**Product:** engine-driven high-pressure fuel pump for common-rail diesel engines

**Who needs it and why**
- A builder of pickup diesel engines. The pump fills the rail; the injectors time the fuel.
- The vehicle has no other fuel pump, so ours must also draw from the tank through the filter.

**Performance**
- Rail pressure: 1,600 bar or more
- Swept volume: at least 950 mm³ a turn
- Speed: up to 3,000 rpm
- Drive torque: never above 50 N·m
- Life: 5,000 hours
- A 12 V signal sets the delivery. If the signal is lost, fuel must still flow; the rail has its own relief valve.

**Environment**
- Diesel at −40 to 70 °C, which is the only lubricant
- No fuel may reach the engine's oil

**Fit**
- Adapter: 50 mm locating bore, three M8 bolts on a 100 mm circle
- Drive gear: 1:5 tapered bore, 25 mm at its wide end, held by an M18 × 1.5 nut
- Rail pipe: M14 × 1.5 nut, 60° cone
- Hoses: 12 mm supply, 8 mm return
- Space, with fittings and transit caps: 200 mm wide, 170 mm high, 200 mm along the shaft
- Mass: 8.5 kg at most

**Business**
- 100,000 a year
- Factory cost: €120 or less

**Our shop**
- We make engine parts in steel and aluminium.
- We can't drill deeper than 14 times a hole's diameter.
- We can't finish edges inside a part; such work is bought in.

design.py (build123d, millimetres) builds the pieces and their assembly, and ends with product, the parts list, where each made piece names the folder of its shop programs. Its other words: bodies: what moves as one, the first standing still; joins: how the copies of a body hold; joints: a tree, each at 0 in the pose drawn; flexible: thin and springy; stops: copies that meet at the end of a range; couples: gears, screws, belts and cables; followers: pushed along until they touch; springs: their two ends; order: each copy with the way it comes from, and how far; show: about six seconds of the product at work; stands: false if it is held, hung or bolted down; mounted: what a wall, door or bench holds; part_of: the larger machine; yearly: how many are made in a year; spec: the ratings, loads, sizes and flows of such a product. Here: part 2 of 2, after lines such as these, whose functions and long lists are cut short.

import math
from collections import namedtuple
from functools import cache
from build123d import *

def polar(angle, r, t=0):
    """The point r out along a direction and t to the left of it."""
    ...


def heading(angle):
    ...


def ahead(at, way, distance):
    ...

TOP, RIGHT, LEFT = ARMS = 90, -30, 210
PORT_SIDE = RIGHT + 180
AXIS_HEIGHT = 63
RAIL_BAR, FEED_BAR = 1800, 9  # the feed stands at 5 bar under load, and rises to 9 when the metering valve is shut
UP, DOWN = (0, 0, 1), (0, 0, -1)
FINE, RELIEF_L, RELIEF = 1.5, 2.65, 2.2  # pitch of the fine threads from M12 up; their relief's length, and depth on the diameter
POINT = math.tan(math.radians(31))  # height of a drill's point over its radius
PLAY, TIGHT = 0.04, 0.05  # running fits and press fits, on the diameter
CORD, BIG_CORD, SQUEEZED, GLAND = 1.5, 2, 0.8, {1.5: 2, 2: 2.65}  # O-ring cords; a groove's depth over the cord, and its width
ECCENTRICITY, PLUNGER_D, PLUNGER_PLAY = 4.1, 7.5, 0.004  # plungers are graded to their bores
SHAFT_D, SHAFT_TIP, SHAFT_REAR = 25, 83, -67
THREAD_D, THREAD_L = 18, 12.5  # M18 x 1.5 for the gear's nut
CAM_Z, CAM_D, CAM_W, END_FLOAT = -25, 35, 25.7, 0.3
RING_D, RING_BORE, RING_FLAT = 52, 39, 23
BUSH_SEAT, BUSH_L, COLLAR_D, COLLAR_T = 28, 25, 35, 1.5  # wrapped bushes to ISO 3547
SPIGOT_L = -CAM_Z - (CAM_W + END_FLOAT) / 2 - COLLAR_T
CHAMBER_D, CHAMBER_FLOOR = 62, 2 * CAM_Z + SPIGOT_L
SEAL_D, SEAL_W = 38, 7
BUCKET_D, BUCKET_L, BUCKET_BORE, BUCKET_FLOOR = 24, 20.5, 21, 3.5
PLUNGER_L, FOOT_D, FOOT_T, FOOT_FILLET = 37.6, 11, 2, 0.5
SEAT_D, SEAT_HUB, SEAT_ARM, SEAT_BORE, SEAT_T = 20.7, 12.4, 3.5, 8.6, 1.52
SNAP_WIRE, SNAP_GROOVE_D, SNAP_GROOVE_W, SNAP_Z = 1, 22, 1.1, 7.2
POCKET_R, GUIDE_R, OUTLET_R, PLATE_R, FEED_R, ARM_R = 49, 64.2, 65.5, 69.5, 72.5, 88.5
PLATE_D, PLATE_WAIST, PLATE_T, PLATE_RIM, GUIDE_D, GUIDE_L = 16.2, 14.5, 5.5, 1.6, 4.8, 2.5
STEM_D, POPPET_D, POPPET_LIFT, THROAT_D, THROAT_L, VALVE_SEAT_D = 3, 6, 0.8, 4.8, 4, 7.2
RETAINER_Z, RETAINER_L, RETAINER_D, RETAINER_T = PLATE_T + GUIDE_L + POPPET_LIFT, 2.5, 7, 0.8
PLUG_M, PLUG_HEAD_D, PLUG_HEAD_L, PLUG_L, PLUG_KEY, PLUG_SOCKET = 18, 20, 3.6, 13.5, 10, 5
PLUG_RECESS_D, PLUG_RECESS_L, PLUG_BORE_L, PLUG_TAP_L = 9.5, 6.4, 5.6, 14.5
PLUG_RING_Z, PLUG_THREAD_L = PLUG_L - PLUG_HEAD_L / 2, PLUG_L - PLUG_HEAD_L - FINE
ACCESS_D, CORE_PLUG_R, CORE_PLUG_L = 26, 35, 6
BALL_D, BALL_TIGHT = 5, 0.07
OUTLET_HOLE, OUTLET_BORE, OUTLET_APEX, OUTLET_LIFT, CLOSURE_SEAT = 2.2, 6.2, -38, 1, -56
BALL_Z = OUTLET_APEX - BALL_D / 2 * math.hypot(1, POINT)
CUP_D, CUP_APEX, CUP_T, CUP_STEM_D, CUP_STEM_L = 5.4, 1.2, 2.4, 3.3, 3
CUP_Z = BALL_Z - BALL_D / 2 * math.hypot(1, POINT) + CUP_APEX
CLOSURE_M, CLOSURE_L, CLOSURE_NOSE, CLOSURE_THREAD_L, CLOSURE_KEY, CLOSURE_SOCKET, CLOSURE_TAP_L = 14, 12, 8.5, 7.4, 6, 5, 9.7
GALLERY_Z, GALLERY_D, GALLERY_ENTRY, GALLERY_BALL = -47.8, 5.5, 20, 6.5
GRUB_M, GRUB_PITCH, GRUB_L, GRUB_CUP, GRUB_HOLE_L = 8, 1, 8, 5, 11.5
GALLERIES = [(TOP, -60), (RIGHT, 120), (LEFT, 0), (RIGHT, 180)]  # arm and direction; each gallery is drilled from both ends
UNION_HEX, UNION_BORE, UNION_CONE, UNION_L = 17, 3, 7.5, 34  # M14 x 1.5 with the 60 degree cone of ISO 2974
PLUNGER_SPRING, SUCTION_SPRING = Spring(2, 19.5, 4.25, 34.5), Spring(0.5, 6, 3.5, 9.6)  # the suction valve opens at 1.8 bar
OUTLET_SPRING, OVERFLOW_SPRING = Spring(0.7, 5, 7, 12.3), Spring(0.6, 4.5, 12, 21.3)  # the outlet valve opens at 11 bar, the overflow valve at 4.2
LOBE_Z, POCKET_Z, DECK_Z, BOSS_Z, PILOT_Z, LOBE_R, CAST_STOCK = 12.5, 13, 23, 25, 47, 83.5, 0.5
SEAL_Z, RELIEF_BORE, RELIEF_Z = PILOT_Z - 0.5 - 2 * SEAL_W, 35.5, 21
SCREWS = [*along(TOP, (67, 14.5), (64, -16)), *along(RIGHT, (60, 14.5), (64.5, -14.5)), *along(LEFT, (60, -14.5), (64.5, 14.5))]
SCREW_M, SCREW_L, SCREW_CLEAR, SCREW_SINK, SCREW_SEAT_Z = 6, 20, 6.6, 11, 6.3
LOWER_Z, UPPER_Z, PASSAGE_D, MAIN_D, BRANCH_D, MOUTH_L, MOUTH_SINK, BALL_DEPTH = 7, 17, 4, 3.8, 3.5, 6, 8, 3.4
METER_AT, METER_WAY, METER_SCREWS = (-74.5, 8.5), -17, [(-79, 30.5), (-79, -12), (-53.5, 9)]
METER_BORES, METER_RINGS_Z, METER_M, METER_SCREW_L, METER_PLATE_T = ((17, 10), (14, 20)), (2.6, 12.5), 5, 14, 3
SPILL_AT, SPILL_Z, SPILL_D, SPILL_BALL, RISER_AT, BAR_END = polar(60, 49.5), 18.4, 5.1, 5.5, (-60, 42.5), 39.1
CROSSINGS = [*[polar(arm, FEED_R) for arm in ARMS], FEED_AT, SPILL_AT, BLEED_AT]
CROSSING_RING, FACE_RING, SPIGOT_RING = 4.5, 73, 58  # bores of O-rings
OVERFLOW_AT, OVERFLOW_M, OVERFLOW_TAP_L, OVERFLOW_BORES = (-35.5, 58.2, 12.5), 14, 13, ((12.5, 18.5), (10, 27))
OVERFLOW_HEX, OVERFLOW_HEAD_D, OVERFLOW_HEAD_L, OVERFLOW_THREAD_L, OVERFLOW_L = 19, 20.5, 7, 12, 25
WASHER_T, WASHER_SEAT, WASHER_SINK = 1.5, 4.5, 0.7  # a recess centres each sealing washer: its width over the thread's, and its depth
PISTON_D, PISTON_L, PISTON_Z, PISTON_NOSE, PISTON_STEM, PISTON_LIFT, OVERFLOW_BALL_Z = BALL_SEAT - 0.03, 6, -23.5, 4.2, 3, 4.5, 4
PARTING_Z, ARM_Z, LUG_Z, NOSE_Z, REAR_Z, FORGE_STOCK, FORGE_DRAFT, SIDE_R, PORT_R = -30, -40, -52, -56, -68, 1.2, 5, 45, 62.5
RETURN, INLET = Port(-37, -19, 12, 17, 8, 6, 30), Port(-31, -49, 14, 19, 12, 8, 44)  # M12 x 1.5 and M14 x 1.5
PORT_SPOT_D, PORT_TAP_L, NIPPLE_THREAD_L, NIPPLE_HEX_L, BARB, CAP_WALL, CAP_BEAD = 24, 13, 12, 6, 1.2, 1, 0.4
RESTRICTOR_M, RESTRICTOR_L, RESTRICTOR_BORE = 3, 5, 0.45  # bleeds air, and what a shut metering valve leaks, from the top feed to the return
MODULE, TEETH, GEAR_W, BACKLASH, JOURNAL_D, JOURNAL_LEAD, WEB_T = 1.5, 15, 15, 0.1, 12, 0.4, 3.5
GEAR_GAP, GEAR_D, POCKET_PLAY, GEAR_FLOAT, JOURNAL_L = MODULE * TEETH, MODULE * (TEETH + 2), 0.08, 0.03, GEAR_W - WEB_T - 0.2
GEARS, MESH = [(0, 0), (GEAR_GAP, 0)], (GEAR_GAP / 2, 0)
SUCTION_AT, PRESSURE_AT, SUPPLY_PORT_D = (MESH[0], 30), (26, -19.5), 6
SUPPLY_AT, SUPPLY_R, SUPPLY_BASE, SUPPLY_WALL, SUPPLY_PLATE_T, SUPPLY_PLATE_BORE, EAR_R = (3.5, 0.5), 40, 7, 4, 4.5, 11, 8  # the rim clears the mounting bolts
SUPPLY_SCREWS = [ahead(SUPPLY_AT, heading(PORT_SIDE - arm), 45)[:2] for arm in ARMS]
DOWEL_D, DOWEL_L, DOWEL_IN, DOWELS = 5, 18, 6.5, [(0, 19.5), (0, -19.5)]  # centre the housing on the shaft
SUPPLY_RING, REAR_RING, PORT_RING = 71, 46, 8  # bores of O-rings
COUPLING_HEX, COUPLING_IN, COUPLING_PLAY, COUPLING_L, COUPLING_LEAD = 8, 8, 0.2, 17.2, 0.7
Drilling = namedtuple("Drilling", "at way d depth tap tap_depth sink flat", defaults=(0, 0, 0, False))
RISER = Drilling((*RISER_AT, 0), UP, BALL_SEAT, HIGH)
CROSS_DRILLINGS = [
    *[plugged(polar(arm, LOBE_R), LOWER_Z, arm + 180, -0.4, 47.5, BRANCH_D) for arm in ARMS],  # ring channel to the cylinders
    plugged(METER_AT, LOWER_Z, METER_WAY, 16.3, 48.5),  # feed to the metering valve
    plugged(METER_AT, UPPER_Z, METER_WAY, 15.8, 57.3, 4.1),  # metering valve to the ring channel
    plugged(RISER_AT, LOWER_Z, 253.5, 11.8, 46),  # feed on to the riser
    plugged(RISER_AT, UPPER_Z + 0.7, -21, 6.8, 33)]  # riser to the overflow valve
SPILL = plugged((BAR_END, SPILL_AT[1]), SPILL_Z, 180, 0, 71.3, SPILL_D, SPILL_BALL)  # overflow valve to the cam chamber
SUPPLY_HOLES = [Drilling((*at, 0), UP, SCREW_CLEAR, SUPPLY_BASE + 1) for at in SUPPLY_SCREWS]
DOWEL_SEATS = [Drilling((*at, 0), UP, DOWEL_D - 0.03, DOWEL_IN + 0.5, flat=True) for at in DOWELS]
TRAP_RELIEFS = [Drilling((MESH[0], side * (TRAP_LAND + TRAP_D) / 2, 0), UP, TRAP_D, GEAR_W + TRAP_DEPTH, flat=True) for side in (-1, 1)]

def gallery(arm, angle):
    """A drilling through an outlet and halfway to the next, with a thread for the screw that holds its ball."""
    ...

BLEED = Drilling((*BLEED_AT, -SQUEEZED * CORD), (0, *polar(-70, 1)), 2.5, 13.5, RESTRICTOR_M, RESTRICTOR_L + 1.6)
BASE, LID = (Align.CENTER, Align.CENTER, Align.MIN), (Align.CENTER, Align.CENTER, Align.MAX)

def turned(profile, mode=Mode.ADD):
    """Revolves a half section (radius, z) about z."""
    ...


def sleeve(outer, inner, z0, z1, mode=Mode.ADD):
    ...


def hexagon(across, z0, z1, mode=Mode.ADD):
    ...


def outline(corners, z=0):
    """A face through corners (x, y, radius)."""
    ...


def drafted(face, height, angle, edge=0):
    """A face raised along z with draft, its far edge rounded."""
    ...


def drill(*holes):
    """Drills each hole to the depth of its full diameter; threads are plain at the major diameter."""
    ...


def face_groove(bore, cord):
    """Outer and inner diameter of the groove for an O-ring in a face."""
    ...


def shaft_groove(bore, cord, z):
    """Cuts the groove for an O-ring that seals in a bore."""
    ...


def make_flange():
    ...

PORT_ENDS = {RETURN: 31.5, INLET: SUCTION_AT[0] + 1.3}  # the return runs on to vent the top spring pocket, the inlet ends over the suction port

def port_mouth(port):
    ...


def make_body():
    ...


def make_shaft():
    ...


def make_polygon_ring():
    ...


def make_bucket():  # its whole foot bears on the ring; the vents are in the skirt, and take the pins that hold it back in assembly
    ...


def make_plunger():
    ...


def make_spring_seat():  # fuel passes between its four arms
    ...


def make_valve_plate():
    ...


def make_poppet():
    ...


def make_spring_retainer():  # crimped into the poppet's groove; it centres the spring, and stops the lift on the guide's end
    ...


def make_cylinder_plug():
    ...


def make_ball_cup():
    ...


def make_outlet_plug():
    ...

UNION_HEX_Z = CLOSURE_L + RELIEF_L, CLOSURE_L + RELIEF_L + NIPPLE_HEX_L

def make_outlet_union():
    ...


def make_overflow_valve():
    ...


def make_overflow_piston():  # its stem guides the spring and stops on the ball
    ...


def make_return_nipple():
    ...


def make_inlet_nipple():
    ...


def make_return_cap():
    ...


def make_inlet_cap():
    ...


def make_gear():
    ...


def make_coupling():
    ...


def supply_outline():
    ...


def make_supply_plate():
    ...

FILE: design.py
@cache
def supply_casting():
    """The supply housing as cast, without its gear pockets."""
    joint, top, wide = -CAST_STOCK, GEAR_W + SUPPLY_WALL, GEAR_D + 2 * SUPPLY_WALL
    (x, y), (px, py) = SUCTION_AT, PRESSURE_AT
    with BuildSketch(Plane.XY.offset(SUPPLY_BASE - 1)) as tower:
        with Locations(MESH):
            SlotCenterToCenter(GEAR_GAP, wide)
    with BuildPart() as p:
        add(drafted(supply_outline().moved(Pos(0, 0, joint)), SUPPLY_BASE - joint, 2, 1))
        add(drafted(tower.sketch.face(), top - SUPPLY_BASE + 1, 2, 2))
        with Locations([(*at, SUPPLY_BASE - 1) for at in DOWELS]):
            Cone(DOWEL_D + 0.3, DOWEL_D, DOWEL_IN + 4.5 - SUPPLY_BASE, align=BASE)
        fillet([e for e in p.edges().filter_by_position(Axis.Z, SUPPLY_BASE - 0.1, SUPPLY_BASE + 0.1) if e.distance_to((*MESH, SUPPLY_BASE)) < SUPPLY_R - 10], 1.5)
        for k in range(-2, 3):  # stiffening ribs on the cover
            half = 12 if abs(k) < 2 else 11
            add(drafted(outline([(x + 8 * k + a, b, 1) for a, b in ((-1.5, -half), (1.5, -half), (1.5, half), (-1.5, half))], top - 1), 4, 3, 0.6))
            fillet(p.edges(Select.NEW), 0.8)
        port = [(x - 4.5, -12.5), (x + 4.5, -12.5), (x + 4.5, 12.5), (x - 4.5, 12.5)]
        suction = [(x - 4, 7), (x + 4, 7), (x + 3.2, y + 3.2), (x - 3.2, y + 3.2)]
        pressure = [(x + 4, -7), (x - 4, -7), (x - 4, py - 3.2), (px + 3.2, py - 3.2), (px + 3.2, py + 3.2), (x + 4, py + 3.2)]
        for corners, depth in ((port, GEAR_W - 1), (suction, 4), (pressure, 4)):
            add(drafted(outline([(*c, 3) for c in corners], joint), depth - joint, 3, 1), mode=Mode.SUBTRACT)
    return p.part


def journal_cores():
    return [drafted(Face(Wire.make_circle(3, Plane((*at, 0)))), GEAR_W, 3, 0.8) for at in GEARS]


def make_supply_housing():  # the gears turn on its two journals
    with BuildPart() as p:
        add(supply_casting())
        split(bisect_by=Plane.XY)
        with Locations(GEARS):
            Cylinder((GEAR_D + POCKET_PLAY) / 2, GEAR_W, align=BASE, mode=Mode.SUBTRACT)
        with Locations([(*at, GEAR_W) for at in GEARS]):
            Cylinder((JOURNAL_D - PLAY) / 2, JOURNAL_L, align=LID)
        chamfer(p.edges(Select.LAST).group_by(Axis.Z)[0], JOURNAL_LEAD)
        add(journal_cores(), mode=Mode.SUBTRACT)
        with BuildSketch(), Locations(SUPPLY_AT):
            for d, mode in zip(face_groove(SUPPLY_RING, BIG_CORD), (Mode.ADD, Mode.SUBTRACT)):
                Circle(d / 2, mode=mode)
        extrude(amount=SQUEEZED * BIG_CORD, mode=Mode.SUBTRACT)
        drill(*SUPPLY_HOLES, *DOWEL_SEATS, *TRAP_RELIEFS)
    return p.part


# Springs, as fitted

LIFTS = [-ECCENTRICITY * math.sin(math.radians(arm)) for arm in ARMS]  # of each tappet from mid-stroke, as the eccentric points down
SPRING_R = RING_FLAT + BUCKET_FLOOR + FOOT_T + SEAT_T
PLUNGER_FITTED = [POCKET_R - SPRING_R - lift for lift in LIFTS]
SUCTION_FITTED, OUTLET_FITTED = RETAINER_Z + RETAINER_L - RETAINER_T - PLATE_T, CUP_Z - CUP_T - CLOSURE_SEAT
OVERFLOW_FITTED = OVERFLOW_BALL_Z - math.sqrt(BALL_D ** 2 - (OVERFLOW_SPRING.outer - 2 * OVERFLOW_SPRING.wire) ** 2) / 2 - PISTON_Z - PISTON_L


def coil(spring, fitted):
    with BuildPart() as p:
        sleeve(spring.outer, spring.outer - 2 * spring.wire, 0, fitted)
    return p.part


def make_top_plunger_spring():  # the same spring as the other two, at the bottom of its stroke
    return coil(PLUNGER_SPRING, PLUNGER_FITTED[0])


def make_plunger_spring():
    return coil(PLUNGER_SPRING, PLUNGER_FITTED[1])


def make_suction_spring():
    return coil(SUCTION_SPRING, SUCTION_FITTED)


def make_outlet_spring():
    return coil(OUTLET_SPRING, OUTLET_FITTED)


def make_overflow_spring():
    return coil(OVERFLOW_SPRING, OVERFLOW_FITTED)


# Bought parts

def lobe_screw(d, length, head_d, socket):
    """ISO 14579 cap screw with a six-lobe socket."""
    with BuildPart() as p:
        turned([(0, -length), (d / 2 - 0.6, -length), (d / 2, 0.6 - length), (d / 2, 0), (head_d / 2, 0), (head_d / 2, d - 0.4), (head_d / 2 - 0.4, d), (0, d)])
        with BuildSketch(Plane.XY.offset(d)) as star:
            Circle(socket / 2)
            with PolarLocations(0.57 * socket, 6):
                Circle(0.21 * socket, mode=Mode.SUBTRACT)
        extrude(star.sketch, -d / 2, mode=Mode.SUBTRACT)
    return p.part


def o_ring(bore, cord):
    with BuildPart() as p:
        Torus((bore + cord) / 2, cord / 2)
    return p.part


def ball(d):
    with BuildPart() as p:
        Sphere(d / 2)
    return p.part


def sealing_washer(d):
    with BuildPart() as p:
        sleeve(d + 4, d + 0.2, 0, WASHER_T)
    return p.part


def make_ring_bush():
    with BuildPart() as p:
        sleeve(RING_BORE + TIGHT, CAM_D, -BUSH_L / 2, BUSH_L / 2)
        chamfer(p.edges().filter_by(GeomType.CIRCLE), 0.4)
    return p.part


def make_main_bush():  # its collar takes the shaft's thrust
    r, bore, end = (BUSH_SEAT + TIGHT) / 2, SHAFT_D / 2, BUSH_L - COLLAR_T
    with BuildPart() as p:
        turned([(bore + 0.8, -COLLAR_T), (COLLAR_D / 2, -COLLAR_T), (COLLAR_D / 2, 0), (r, 0), (r, end - 1), (r - 0.4, end),
                (bore + 0.4, end), (bore, end - 0.4), (bore, 0.8 - COLLAR_T)])
    return p.part


def make_dowel():
    with BuildPart() as p:
        sleeve(DOWEL_D, 0, 0, DOWEL_L)
        chamfer(p.edges().filter_by(GeomType.CIRCLE), 0.4)
    return p.part


def make_restrictor():
    with BuildPart() as p:
        sleeve(RESTRICTOR_M, RESTRICTOR_BORE, -RESTRICTOR_L, 0)
        chamfer(p.edges().group_by(Axis.Z)[0].sort_by(SortBy.LENGTH)[-1], 0.3)
        hexagon(1.5, -2, 0, Mode.SUBTRACT)
    return p.part


def make_outlet_cap():  # z = 0 at the union's tip
    with BuildPart() as p:
        sleeve(CLOSURE_M + 2 * CAP_WALL, 0, -9, CAP_WALL)
        fillet(p.edges().group_by(Axis.Z)[-1], 0.9)
        sleeve(CLOSURE_M, 0, -9, 0, Mode.SUBTRACT)
    return p.part


def make_shaft_seal():
    """Radial lip seal; its open side faces +z."""
    r, big = SHAFT_D / 2, SEAL_D / 2
    with BuildPart() as p:
        turned([(r + 0.8, 0), (big - 0.4, 0), (big, 0.4), (big, SEAL_W - 0.5), (big - 0.5, SEAL_W), (big - 2, SEAL_W), (big - 2.2, 2), (r + 2.6, 2),
                (r + 2.6, SEAL_W - 1.4), (r + 2, SEAL_W - 0.8), (r + 0.8, SEAL_W - 0.8), (r - 0.2, SEAL_W - 2.2), (r + 0.8, 2)])
    return p.part


def make_core_plug():  # closes the hole opposite a cylinder
    with BuildPart() as p:
        sleeve(ACCESS_D + 2 * TIGHT, 0, 0, CORE_PLUG_L)
        chamfer(p.edges().group_by(Axis.Z)[0], 0.6)
        sleeve(ACCESS_D - 2.4, 0, 1.2, CORE_PLUG_L, Mode.SUBTRACT)
    return p.part


def make_grub_screw():  # its cup point bears on the ball all round
    with BuildPart() as p:
        sleeve(GRUB_M, 0, -GRUB_L, 0)
        chamfer(p.edges().group_by(Axis.Z)[0], 0.6)
        turned([(0, -GRUB_L), (GRUB_CUP / 2, -GRUB_L), (0, GRUB_CUP / 2 * POINT - GRUB_L)], Mode.SUBTRACT)
        hexagon(4, -3, 0, Mode.SUBTRACT)
    return p.part


def make_snap_ring():
    with BuildPart() as p:
        Torus((SNAP_GROOVE_D - SNAP_WIRE) / 2, SNAP_WIRE / 2)
        Box(SNAP_GROOVE_D, 5, 2 * SNAP_WIRE, align=(Align.MIN, Align.CENTER, Align.CENTER), mode=Mode.SUBTRACT)
    return p.part


def make_metering_valve():  # open without current: in at the waist, out at the tip
    (big, step), (small, _) = METER_BORES
    ears, can = [(x - METER_AT[0], y - METER_AT[1]) for x, y in METER_SCREWS], -METER_PLATE_T - 34
    with BuildPart() as p:
        with BuildSketch():
            Circle(14)
            with Locations(ears):
                Circle(5.5)
            make_hull()
            with Locations(ears):
                Circle(METER_M / 2 + 0.25, mode=Mode.SUBTRACT)
        extrude(amount=-METER_PLATE_T)
        turned([(0, can), (12.5, can), (14, can + 1.5), (14, -METER_PLATE_T), (big / 2 - 0.05, -METER_PLATE_T), (big / 2 - 0.05, LOWER_Z - 2.3), (small / 2 - 0.05, LOWER_Z - 2.3),
                (small / 2 - 0.05, UPPER_Z - 2.5), (2.5, UPPER_Z - 2.5), (2.5, LOWER_Z - 2), (0, LOWER_Z - 2)])
        for (d, _), z in zip(METER_BORES, METER_RINGS_Z):
            shaft_groove(d, CORD, z)
        drill(Drilling((-small / 2, 0, LOWER_Z), heading(0), 3.5, small))
        with Locations((0, 0, can)):  # two-pin plug
            Box(20, 13, 18, align=LID)
        with Locations((0, 0, can - 6)):
            Box(17, 10, 12, align=LID, mode=Mode.SUBTRACT)
            with GridLocations(5, 0, 2, 1):
                Box(0.8, 2.8, 8, align=LID)
    return p.part


# Places

PUMP = Location((0, 0, AXIS_HEIGHT), (90, 0, 0))
SUPPLY = PUMP * Plane((0, 0, REAR_Z - SUPPLY_PLATE_T), x_dir=heading(PORT_SIDE), z_dir=DOWN).location
OVERFLOW = PUMP * Plane(OVERFLOW_AT, x_dir=UP, z_dir=heading(90)).location * Pos(0, 0, WASHER_T)


def cylinder(arm, r):
    return PUMP * Plane((*polar(arm, r), CAM_Z), x_dir=UP, z_dir=heading(arm)).location


def outlet(arm, z):
    return PUMP * Plane((*polar(arm, OUTLET_R), z), z_dir=DOWN).location


def fitting(port, out):
    return PUMP * Plane(port_mouth(port), x_dir=UP, z_dir=heading(PORT_SIDE)).location * Pos(0, 0, out)


def in_hole(hole, depth):
    """A place in a hole, z pointing out of it."""
    return PUMP * Plane(ahead(hole.at, hole.way, depth), z_dir=-Vector(hole.way)).location


def spot(place, point=(0, 0, 0)):
    return list((place * Pos(point)).position)


def way(place, direction=UP):
    return [round(a - b, 6) for a, b in zip(spot(place, direction), spot(place))]


TAPPETS = [(arm, RING_FLAT + lift) for arm, lift in zip(ARMS, LIFTS)]
GALLERY_MOUTHS = [gallery(*g)[0] for g in GALLERIES]
GALLERY_BALL_DEPTH = GRUB_HOLE_L + (GRUB_M - GRUB_PITCH - GALLERY_D) / 2 * POINT - math.sqrt(GALLERY_BALL ** 2 - GALLERY_D ** 2) / 2
GRUB_DEPTH = GALLERY_BALL_DEPTH - GALLERY_BALL / 2 * math.hypot(1, POINT) + GRUB_CUP / 2 * POINT - GRUB_L
DRILLING_BALLS = [*[in_hole(passage[0], BALL_DEPTH) for passage in CROSS_DRILLINGS], in_hole(RISER, BALL_D / 2)]
FLAT_RING = SQUEEZED * CORD / 2

if __name__ == "__main__":
    bush, seal, bucket, plunger, seat = make_main_bush(), make_shaft_seal(), make_bucket(), make_plunger(), make_spring_seat()
    plate, poppet, plug, cup, closure, gear = make_valve_plate(), make_poppet(), make_cylinder_plug(), make_ball_cup(), make_outlet_plug(), make_gear()
    screw, meter_screw = lobe_screw(SCREW_M, SCREW_L, 10, 5.6), lobe_screw(METER_M, METER_SCREW_L, 8.5, 4.5)
    assembly = Compound(children=[
        PUMP * make_body(),  # Body-1
        PUMP * make_flange(),  # Flange-1
        *[PUMP * Pos(*at, SCREW_SEAT_Z) * screw for at in SCREWS],  # Housing screw
        PUMP * Pos(0, 0, -SPIGOT_L) * bush,  # Main bush-1
        PUMP * Pos(0, 0, CHAMBER_FLOOR) * Rot(180, 0, 0) * bush,  # Main bush-2
        *[PUMP * Pos(0, 0, SEAL_Z + SEAL_W) * Rot(turn, 0, 0) * seal for turn in (180, 0)],  # Shaft seal
        PUMP * make_shaft(),  # Shaft-1
        PUMP * Pos(0, -ECCENTRICITY, CAM_Z) * make_polygon_ring(),  # Polygon ring-1
        PUMP * Pos(0, -ECCENTRICITY, CAM_Z) * make_ring_bush(),  # Ring bush-1
        *[cylinder(arm, r) * bucket for arm, r in TAPPETS],  # Bucket
        *[cylinder(arm, r + BUCKET_FLOOR) * plunger for arm, r in TAPPETS],  # Plunger
        *[cylinder(arm, r + BUCKET_FLOOR + FOOT_T) * seat for arm, r in TAPPETS],  # Spring seat
        *[cylinder(arm, r + SNAP_Z + SNAP_GROOVE_W / 2) * make_snap_ring() for arm, r in TAPPETS],  # Snap ring
        cylinder(TOP, SPRING_R + LIFTS[0]) * make_top_plunger_spring(),  # Top plunger spring-1
        *[cylinder(arm, SPRING_R + LIFTS[1]) * make_plunger_spring() for arm in ARMS[1:]],  # Plunger spring
        *[cylinder(arm + 180, CORE_PLUG_R) * make_core_plug() for arm in ARMS],  # Core plug
        *[cylinder(arm, PLATE_R) * plate for arm in ARMS],  # Valve plate
        *[cylinder(arm, PLATE_R) * poppet for arm in ARMS],  # Poppet
        *[cylinder(arm, PLATE_R + PLATE_T) * make_suction_spring() for arm in ARMS],  # Suction spring
        *[cylinder(arm, PLATE_R + RETAINER_Z) * make_spring_retainer() for arm in ARMS],  # Spring retainer
        *[cylinder(arm, PLATE_R + PLATE_T) * plug for arm in ARMS],  # Cylinder plug
        *[cylinder(arm, PLATE_R + PLATE_T + PLUG_RING_Z) * o_ring(PLUG_HEAD_D - 2 * CORD, CORD) for arm in ARMS],  # Plug O-ring
        *[outlet(arm, BALL_Z) * ball(BALL_D) for arm in ARMS],  # Outlet ball
        *[outlet(arm, CUP_Z) * cup for arm in ARMS],  # Ball cup
        *[outlet(arm, CUP_Z - CUP_T) * make_outlet_spring() for arm in ARMS],  # Outlet spring
        *[outlet(arm, CLOSURE_SEAT) * closure for arm in (TOP, LEFT)],  # Outlet plug
        outlet(RIGHT, CLOSURE_SEAT) * make_outlet_union(),  # Outlet union-1
        outlet(RIGHT, CLOSURE_SEAT - UNION_L) * make_outlet_cap(),  # Outlet cap-1
        in_hole(BLEED, 0.6) * make_restrictor(),  # Restrictor-1
        *[in_hole(mouth, GALLERY_BALL_DEPTH) * ball(GALLERY_BALL) for mouth in GALLERY_MOUTHS],  # Gallery ball
        *[in_hole(mouth, GRUB_DEPTH) * make_grub_screw() for mouth in GALLERY_MOUTHS],  # Gallery screw
        *[place * ball(BALL_D) for place in (*DRILLING_BALLS, OVERFLOW * Pos(0, 0, OVERFLOW_BALL_Z))],  # Sealing ball
        in_hole(SPILL[0], BALL_DEPTH) * ball(SPILL_BALL),  # Spill ball-1
        PUMP * Pos(0, 0, -SPIGOT_L / 2) * o_ring(SPIGOT_RING, BIG_CORD),  # Spigot O-ring-1
        PUMP * Pos(0, 0, -FLAT_RING) * o_ring(FACE_RING, CORD),  # Face O-ring-1
        *[PUMP * Pos(*at, -FLAT_RING) * o_ring(CROSSING_RING, CORD) for at in CROSSINGS],  # Crossing O-ring
        OVERFLOW * make_overflow_valve(),  # Overflow valve-1
        OVERFLOW * Pos(0, 0, PISTON_Z) * make_overflow_piston(),  # Overflow piston-1
        OVERFLOW * Pos(0, 0, PISTON_Z + PISTON_L) * make_overflow_spring(),  # Overflow spring-1
        *[place * sealing_washer(OVERFLOW_M) for place in (OVERFLOW * Pos(0, 0, -WASHER_T), fitting(INLET, 0))],  # Sealing washer
        fitting(RETURN, 0) * sealing_washer(RETURN.thread),  # Return washer-1
        fitting(RETURN, WASHER_T) * make_return_nipple(),  # Return nipple-1
        fitting(INLET, WASHER_T) * make_inlet_nipple(),  # Inlet nipple-1
        fitting(RETURN, WASHER_T + RETURN.length) * make_return_cap(),  # Return cap-1
        fitting(INLET, WASHER_T + INLET.length) * make_inlet_cap(),  # Inlet cap-1

        PUMP * Pos(METER_AT) * make_metering_valve(),  # Metering valve-1
        PUMP * Pos(*METER_AT, METER_RINGS_Z[0]) * o_ring(METER_BORES[0][0] - 2 * CORD, CORD),  # Valve O-ring-1
        PUMP * Pos(*METER_AT, METER_RINGS_Z[1]) * o_ring(METER_BORES[1][0] - 2 * CORD, CORD),  # Valve tip O-ring-1
        *[PUMP * Pos(*at, -METER_PLATE_T) * Rot(180, 0, 0) * meter_screw for at in METER_SCREWS],  # Valve screw
        PUMP * Pos(0, 0, REAR_Z + SQUEEZED * BIG_CORD / 2) * o_ring(REAR_RING, BIG_CORD),  # Rear O-ring-1
        *[SUPPLY * Pos(*at, -SUPPLY_PLATE_T - FLAT_RING) * o_ring(PORT_RING, CORD) for at in (SUCTION_AT, PRESSURE_AT)],  # Port O-ring
        SUPPLY * make_supply_plate(),  # Supply plate-1
        SUPPLY * Pos(0, 0, WEB_T - COUPLING_L) * Rot(0, 0, 30) * make_coupling(),  # Coupling-1
        *[SUPPLY * Pos(*at, GEAR_FLOAT / 2) * Rot(0, 0, turn) * gear for at, turn in zip(GEARS, (30, -30))],  # Gear
        SUPPLY * Pos(*SUPPLY_AT, SQUEEZED * BIG_CORD / 2) * o_ring(SUPPLY_RING, BIG_CORD),  # Supply O-ring-1
        SUPPLY * make_supply_housing(),  # Supply housing-1
        *[SUPPLY * Pos(*at, DOWEL_IN - DOWEL_L) * make_dowel() for at in DOWELS],  # Dowel
        *[SUPPLY * Pos(*at, SUPPLY_BASE) * screw for at in SUPPLY_SCREWS],  # Housing screw
    ])


# Product

def copies(name, *numbers):
    return [f"{name}-{k}" for k in numbers]


def made(name, material, finish, **more):
    return {name: {"folder": name.lower().replace(" ", "_"), "material": material, "finish": finish, **more}}


def thread(d, start, end, male=True, pitch=FINE):
    return {"male": male, "d": d, "pitch": pitch, "from": list(start), "to": list(end)}


def screwed(d, z0, z1, pitch=FINE):
    return thread(d, (0, 0, z0), (0, 0, z1), pitch=pitch)


def tapped(d, at, direction, start, end):
    return thread(d, ahead(at, direction, start), ahead(at, direction, end), male=False)


def fkm(bore, cord):
    return {"bought": f"O-ring {bore} x {cord} FKM, low-temperature grade for -40 C", "material": "rubber FKM", "finish": "black rubber"}


def lined(bush):
    return {"bought": f"steel-backed PTFE-lined wrapped {bush}", "material": "steel", "finish": "grey steel"}


def lobe(d, length, pitch):
    return {"bought": f"six-lobe socket head cap screw ISO 14579 M{d}x{length} 10.9 with thread-lock patch", "material": "steel", "finish": "zinc steel", "threads": [screwed(d, 0, -length, pitch)]}


def put(names, place=None, direction=UP, travel=40):
    return {"put": names if isinstance(names, list) else [names], **({"from": way(place, direction), "travel": travel} if place else {})}


def one_by_one(names, place, direction=UP, travel=40):
    return [put(name, place, direction, travel) for name in names]


def slide(name, place, ends, **more):
    return {"name": name, "type": "slide", "on": "frame", "moves": name, "at": spot(place), "axis": way(place), "range": ends, **more}


def fitted(name, place, length, first, second):
    return {"copy": name, "from": [first, spot(place)], "to": [second, spot(place, (0, 0, length))]}


def working(angle):
    """The joints at a shaft angle: a rising plunger lifts its outlet ball, a falling one its poppet."""
    move = {"drive": angle}
    for k, arm in CYLINDERS:
        rate = round(math.sin(math.radians(270 - angle - arm)))
        move |= {f"suction valve {k}": -POPPET_LIFT * (rate < 0), f"outlet valve {k}": OUTLET_LIFT * (rate > 0)}
    return move


CYLINDERS = list(enumerate(ARMS, 1))
PLUNGER_SPRINGS = ["Top plunger spring-1", *copies("Plunger spring", 1, 2)]
STEEL, CASE, BEARING, FREE, HEADING, WIRE = ("alloy steel 42CrMo4", "case-hardening steel 16MnCr5", "bearing steel 100Cr6", "free-cutting steel 11SMnPb30",
                                             "bolt steel 23MnB4", "spring steel")
CAM = PUMP * Pos(0, -ECCENTRICITY, CAM_Z)

product = {
    "name": "Common-rail diesel injection pump", "yearly": 100000, "stands": False, "mounted": ["Flange-1"], "part_of": "diesel engine",
    "pieces": {
        **made("Body", STEEL, "#a08e78 steel", threads=[
            *[tapped(PLUG_M, (*polar(arm, ARM_R), CAM_Z), heading(arm + 180), PLUG_BORE_L, PLUG_TAP_L) for arm in ARMS],
            *[tapped(CLOSURE_M, (*polar(arm, OUTLET_R), REAR_Z), UP, 0, CLOSURE_TAP_L) for arm in ARMS],
            *[tapped(port.thread, port_mouth(port), heading(RIGHT), 0, PORT_TAP_L) for port in PORT_ENDS]]),
        **made("Flange", "aluminium A380", "aluminium", threads=[tapped(OVERFLOW_M, OVERFLOW_AT, heading(270), 0, OVERFLOW_TAP_L)]),
        **made("Shaft", CASE, "steel", threads=[screwed(THREAD_D, SHAFT_TIP - THREAD_L, SHAFT_TIP)]),
        **made("Polygon ring", BEARING, "steel"),
        **made("Bucket", BEARING, "steel"), **made("Plunger", BEARING, "steel"), **made("Spring seat", "steel C45", "steel"),
        **made("Valve plate", BEARING, "steel"), **made("Poppet", BEARING, "steel"), **made("Spring retainer", "cold-heading steel C10C", "steel", set=True),
        **made("Cylinder plug", HEADING, "blackened steel", threads=[screwed(PLUG_M, 0, PLUG_THREAD_L)]),
        **made("Ball cup", HEADING, "steel"),
        **made("Outlet plug", HEADING, "blackened steel", threads=[screwed(CLOSURE_M, CLOSURE_L - CLOSURE_THREAD_L, CLOSURE_L)]),
        **made("Outlet union", STEEL, "zinc steel", threads=[screwed(CLOSURE_M, CLOSURE_L - CLOSURE_THREAD_L, CLOSURE_L), screwed(CLOSURE_M, UNION_HEX_Z[1] + RELIEF_L, UNION_L)]),
        **made("Overflow valve", FREE, "#77736b steel", threads=[screwed(OVERFLOW_M, -OVERFLOW_THREAD_L, -RELIEF_L)]),
        **made("Overflow piston", BEARING, "steel"),
        **made("Return nipple", FREE, "zinc steel", threads=[screwed(RETURN.thread, -NIPPLE_THREAD_L, -RELIEF_L)]),
        **made("Inlet nipple", FREE, "zinc steel", threads=[screwed(INLET.thread, -NIPPLE_THREAD_L, -RELIEF_L)]),
        **made("Return cap", "TPU", "white plastic"), **made("Inlet cap", "TPU", "black plastic"),
        **made("Supply plate", "steel C45", "steel"), **made("Supply housing", "aluminium A380", "aluminium"),
        **made("Gear", "sintered steel", "steel"), **made("Coupling", STEEL, "steel"),
        **made("Top plunger spring", f"{WIRE} VDSiCr", "steel"), **made("Plunger spring", f"{WIRE} VDSiCr", "steel"), **made("Suction spring", WIRE, "steel"),
        **made("Outlet spring", WIRE, "steel"), **made("Overflow spring", WIRE, "steel"),
        "Housing screw": lobe(SCREW_M, SCREW_L, 1), "Valve screw": lobe(METER_M, METER_SCREW_L, 0.8),
        "Shaft seal": {"bought": f"radial shaft seal {SHAFT_D} x {SEAL_D} x {SEAL_W} FKM, low-temperature grade for -40 C", "material": "rubber FKM", "finish": "#6b3324 rubber"},
        "Core plug": {"bought": f"cup plug {ACCESS_D} x {CORE_PLUG_L}", "material": "steel", "finish": "zinc steel"},
        "Snap ring": {"bought": f"round-wire snap ring for a bore of {BUCKET_BORE}", "material": WIRE, "finish": "blackened steel", "flexible": True},
        "Main bush": lined(f"flanged bush {SHAFT_D} x {BUSH_SEAT} x {BUSH_L}, collar {COLLAR_D}"), "Ring bush": lined(f"bush {CAM_D} x {RING_BORE} x {BUSH_L}"),
        "Dowel": {"bought": f"ISO2338 {DOWEL_D}x{DOWEL_L}"},
        "Restrictor": {"bought": f"set-screw orifice M{RESTRICTOR_M}x{RESTRICTOR_L}, bore {RESTRICTOR_BORE}, with thread-lock patch", "material": "stainless steel 303", "finish": "steel",
                       "threads": [screwed(RESTRICTOR_M, 0, -RESTRICTOR_L, 0.5)]},
        "Outlet cap": {"bought": f"push-on transit cap for M{CLOSURE_M}", "material": "LDPE", "finish": "black plastic"},
        "Gallery screw": {"bought": f"cup-point set screw ISO 4029 M{GRUB_M}x{GRUB_PITCH}x{GRUB_L} 45H with thread-lock patch", "material": "steel", "finish": "blackened steel",
                          "threads": [screwed(GRUB_M, 0, -GRUB_L, GRUB_PITCH)]},
        "Outlet ball": {"bought": f"BALL {BALL_D}"}, "Sealing ball": {"bought": f"BALL {BALL_D}"}, "Spill ball": {"bought": f"BALL {SPILL_BALL}"},
        "Gallery ball": {"bought": f"BALL {GALLERY_BALL}"},
        "Sealing washer": {"bought": "sealing washer DIN 7603 A 14 x 18", "material": "copper", "finish": "copper"},
        "Return washer": {"bought": "sealing washer DIN 7603 A 12 x 16", "material": "copper", "finish": "copper"},
        "Metering valve": {"bought": "proportional solenoid fuel metering valve 12 V 3 ohm with two-pin connector, open without current", "material": "steel", "finish": "zinc steel", "grams": 190},
        "Plug O-ring": fkm(PLUG_HEAD_D - 2 * CORD, CORD), "Spigot O-ring": fkm(SPIGOT_RING, BIG_CORD), "Face O-ring": fkm(FACE_RING, CORD),
        "Crossing O-ring": fkm(CROSSING_RING, CORD), "Valve O-ring": fkm(METER_BORES[0][0] - 2 * CORD, CORD), "Valve tip O-ring": fkm(METER_BORES[1][0] - 2 * CORD, CORD),
        "Rear O-ring": fkm(REAR_RING, BIG_CORD), "Port O-ring": fkm(PORT_RING, CORD), "Supply O-ring": fkm(SUPPLY_RING, BIG_CORD)},
    "bodies": {  # the driven gear runs on a journal of its own, and the coupling turns it with some play
        "frame": ["Body-1"], "shaft": ["Shaft-1", "Coupling-1", "Gear-1"], "idler": ["Gear-2"], "ring": ["Polygon ring-1", "Ring bush-1"],
        **{f"tappet {k}": [f"Bucket-{k}", f"Plunger-{k}", f"Spring seat-{k}", f"Snap ring-{k}"] for k, _ in CYLINDERS},
        **{f"suction valve {k}": [f"Poppet-{k}", f"Spring retainer-{k}"] for k, _ in CYLINDERS},
        **{f"outlet valve {k}": [f"Outlet ball-{k}", f"Ball cup-{k}"] for k, _ in CYLINDERS}, "overflow": ["Overflow piston-1"]},
    "joins": [
        *[[name, "Flange-1", "press"] for name in ("Main bush-1", "Spill ball-1", *copies("Shaft seal", 1, 2), *copies("Sealing ball", *range(1, len(DRILLING_BALLS) + 1)))],
        *[[name, "Body-1", "press"] for name in ("Main bush-2", *copies("Core plug", 1, 2, 3))],
        *[[name, "Supply housing-1", "press"] for name in copies("Dowel", 1, 2)],
        *[[f"Spring retainer-{k}", f"Poppet-{k}", "crimp"] for k, _ in CYLINDERS],
        *[[f"Snap ring-{k}", f"Bucket-{k}", "snap"] for k, _ in CYLINDERS],
        ["Ring bush-1", "Polygon ring-1", "press"], [f"Sealing ball-{len(DRILLING_BALLS) + 1}", "Overflow valve-1", "press"],
        # the caps are for transit, and come off before the pump runs
        ["Return cap-1", "Return nipple-1", "snap"], ["Inlet cap-1", "Inlet nipple-1", "snap"], ["Outlet cap-1", "Outlet union-1", "press"]],
    "joints": [
        {"name": "drive", "type": "hinge", "on": "frame", "moves": "shaft", "at": spot(PUMP), "axis": way(PUMP, DOWN)},
        {"name": "idler", "type": "hinge", "on": "frame", "moves": "idler", "at": spot(SUPPLY, (GEAR_GAP, 0, 0)), "axis": way(PUMP, DOWN)},
        {"name": "ring", "type": "hinge", "on": "shaft", "moves": "ring", "at": spot(CAM), "axis": way(PUMP, DOWN)},
        *[slide(f"tappet {k}", cylinder(arm, RING_FLAT + lift), [-ECCENTRICITY - lift, ECCENTRICITY - lift]) for (k, arm), lift in zip(CYLINDERS, LIFTS)],
        *[slide(f"suction valve {k}", cylinder(arm, PLATE_R), [-POPPET_LIFT, 0], holds_by="load") for k, arm in CYLINDERS],
        *[slide(f"outlet valve {k}", outlet(arm, CUP_Z), [0, OUTLET_LIFT], holds_by="load") for k, arm in CYLINDERS],  # the spring limits the lift, to 0.2 at full flow; there is no stop
        slide("overflow", OVERFLOW * Pos(0, 0, PISTON_Z), [0, PISTON_LIFT], holds_by="load")],
    "stops": [{"joint": "overflow", "at": PISTON_LIFT, "between": ["Overflow piston-1", f"Sealing ball-{len(DRILLING_BALLS) + 1}"]},
              *[{"joint": f"suction valve {k}", "at": -POPPET_LIFT, "between": [f"Spring retainer-{k}", f"Valve plate-{k}"]} for k, _ in CYLINDERS]],
    "couples": [{"follows": "idler", "drive": "drive", "ratio": -1, "between": ["Gear-2", "Gear-1"]},
                {"follows": "ring", "drive": "drive", "ratio": -1, "between": ["Polygon ring-1", "Bucket-1"]}],  # no teeth: the buckets on its flats keep it from turning
    "followers": [{"joint": f"tappet {k}", "between": [f"Bucket-{k}", "Polygon ring-1"], "toward": -1} for k, _ in CYLINDERS],
    "springs": [
        *[fitted(name, cylinder(arm, SPRING_R + lift), length, f"tappet {k}", "frame") for (k, arm), name, lift, length in zip(CYLINDERS, PLUNGER_SPRINGS, LIFTS, PLUNGER_FITTED)],
        *[fitted(f"Suction spring-{k}", cylinder(arm, PLATE_R + PLATE_T), SUCTION_FITTED, "frame", f"suction valve {k}") for k, arm in CYLINDERS],
        *[fitted(f"Outlet spring-{k}", outlet(arm, CUP_Z - CUP_T), OUTLET_FITTED, f"outlet valve {k}", "frame") for k, arm in CYLINDERS],
        fitted("Overflow spring-1", OVERFLOW * Pos(0, 0, PISTON_Z + PISTON_L), OVERFLOW_FITTED, "overflow", "frame")],
    "order": [
        {"group": "flange", "steps": [
            put("Flange-1"), *[put(f"Sealing ball-{k}", place, travel=15) for k, place in enumerate(DRILLING_BALLS, 1)], put("Spill ball-1", in_hole(SPILL[0], 0), travel=15),
            put("Main bush-1", PUMP, DOWN), *one_by_one(copies("Shaft seal", 1, 2), PUMP), put("Spigot O-ring-1", PUMP, DOWN)]},
        {"group": "ring", "steps": [put("Polygon ring-1"), put("Ring bush-1", PUMP)]},
        {"group": "shaft", "steps": [put("Shaft-1"), put("@ring", PUMP, travel=130)]},
        *[{"group": f"tappet {k}", "steps": [put(f"Bucket-{k}"), *one_by_one([f"Plunger-{k}", f"Spring seat-{k}", f"Snap ring-{k}", name], cylinder(arm, 0))]}
          for (k, arm), name in zip(CYLINDERS, PLUNGER_SPRINGS)],
        *[{"group": f"suction valve {k}", "steps": [put(f"Valve plate-{k}"), put(f"Poppet-{k}", cylinder(arm, 0), DOWN, 15), put(f"Suction spring-{k}", cylinder(arm, 0), UP, 15),
                                                    put(f"Spring retainer-{k}", cylinder(arm, 0), UP, 10)]} for k, arm in CYLINDERS],
        *[{"group": f"plug {k}", "steps": [put(f"Cylinder plug-{k}"), put(f"Plug O-ring-{k}", cylinder(arm, 0), UP, 10)]} for k, arm in CYLINDERS],
        {"group": "overflow valve", "steps": [put("Overflow valve-1"), *one_by_one(["Overflow piston-1", "Overflow spring-1", f"Sealing ball-{len(DRILLING_BALLS) + 1}"], OVERFLOW)]},
        {"group": "metering valve", "steps": [put("Metering valve-1"), *one_by_one(["Valve O-ring-1", "Valve tip O-ring-1"], PUMP, travel=20)]},
        {"group": "supply pump", "steps": [put("Supply housing-1"), *one_by_one(["Dowel-1", "Dowel-2", "Gear-1", "Gear-2", "Supply O-ring-1", "Supply plate-1"], SUPPLY, DOWN, 20)]},
        put("Body-1"), put("Restrictor-1", in_hole(BLEED, 0), travel=10), put("Main bush-2", PUMP, travel=80),
        # each tappet goes in through the cam chamber, and a pin in its front vent holds it back until the ring is in
        *[{"put": [f"@tappet {k}"], "path": [way(cylinder(arm, 0), (0, 0, -r - 11.5)), way(PUMP, (0, 0, 50))]} for k, (arm, r) in enumerate(TAPPETS, 1)],
        put("@shaft", PUMP, travel=80), *[put(f"Core plug-{k}", cylinder(arm, 0), DOWN, 30) for k, arm in CYLINDERS],
        put(["Face O-ring-1", *copies("Crossing O-ring", *range(1, len(CROSSINGS) + 1))], PUMP, travel=90), put("@flange", PUMP, travel=100),
        put(copies("Housing screw", *range(1, 7)), PUMP),
        *[step for k, arm in CYLINDERS for step in one_by_one([f"@suction valve {k}", f"@plug {k}"], cylinder(arm, 0))],
        *[put(copies(name, 1, 2, 3), PUMP, DOWN) for name in ("Outlet ball", "Ball cup", "Outlet spring")], put([*copies("Outlet plug", 1, 2), "Outlet union-1"], PUMP, DOWN),
        *[step for k, mouth in enumerate(GALLERY_MOUTHS, 1) for step in one_by_one([f"Gallery ball-{k}", f"Gallery screw-{k}"], in_hole(mouth, 0), travel=25)],
        put("@metering valve", PUMP, DOWN, 80), put(copies("Valve screw", 1, 2, 3), PUMP, DOWN, 80),
        put(["Rear O-ring-1", *copies("Port O-ring", 1, 2), "Coupling-1"], SUPPLY), put("@supply pump", SUPPLY), put(copies("Housing screw", 7, 8, 9), SUPPLY),
        *one_by_one(["Sealing washer-1", "@overflow valve"], OVERFLOW),
        *one_by_one(["Return washer-1", "Return nipple-1", "Sealing washer-2", "Inlet nipple-1", "Return cap-1", "Inlet cap-1"], fitting(INLET, 0)), put("Outlet cap-1", PUMP, DOWN)],
    "show": [{"move": working(angle), "seconds": 0.5, "steady": True} for angle in range(60, 721, 60)],
    "spec": {
        "grams": 7400, "mates": [["Shaft-1", "M18x1.5"], ["Outlet union-1", "M14x1.5"], ["Flange-1", "PCD 100"]],
        "work": [{"drive": "drive", "by": "motor", "out": "tappet 1", "travel": 2 * ECCENTRICITY}],  # the engine's timing gear drives it
        "loads": [{"joint": "drive", "newton_metres": 45}, {"in": "Outlet union-1", "bar": RAIL_BAR}, {"in": "Body-1", "bar": RAIL_BAR}, {"in": "Supply housing-1", "bar": FEED_BAR}],
        "flows": [
            {"of": "diesel", "bar": FEED_BAR, "in": spot(SUPPLY, (*PRESSURE_AT, -2)), "out": spot(cylinder(TOP, OUTLET_R + 1)),
             "open": {"suction valve 1": -POPPET_LIFT}, "shut": {"suction valve 1": 0}},
            {"of": "diesel", "bar": RAIL_BAR, "in": spot(cylinder(TOP, OUTLET_R + 1)), "out": spot(outlet(RIGHT, CLOSURE_SEAT), (0, 0, UNION_L - 5)),
             "open": {"outlet valve 1": OUTLET_LIFT}, "shut": {"outlet valve 1": 0}},
            {"of": "diesel", "bar": 1, "in": spot(fitting(INLET, INLET.length / 2)), "out": spot(SUPPLY, (*SUCTION_AT, -2))},
            {"of": "diesel", "bar": FEED_BAR, "in": spot(SUPPLY, (*PRESSURE_AT, -2)), "out": spot(fitting(RETURN, RETURN.length / 2)), "open": {"overflow": PISTON_LIFT}}]},
}
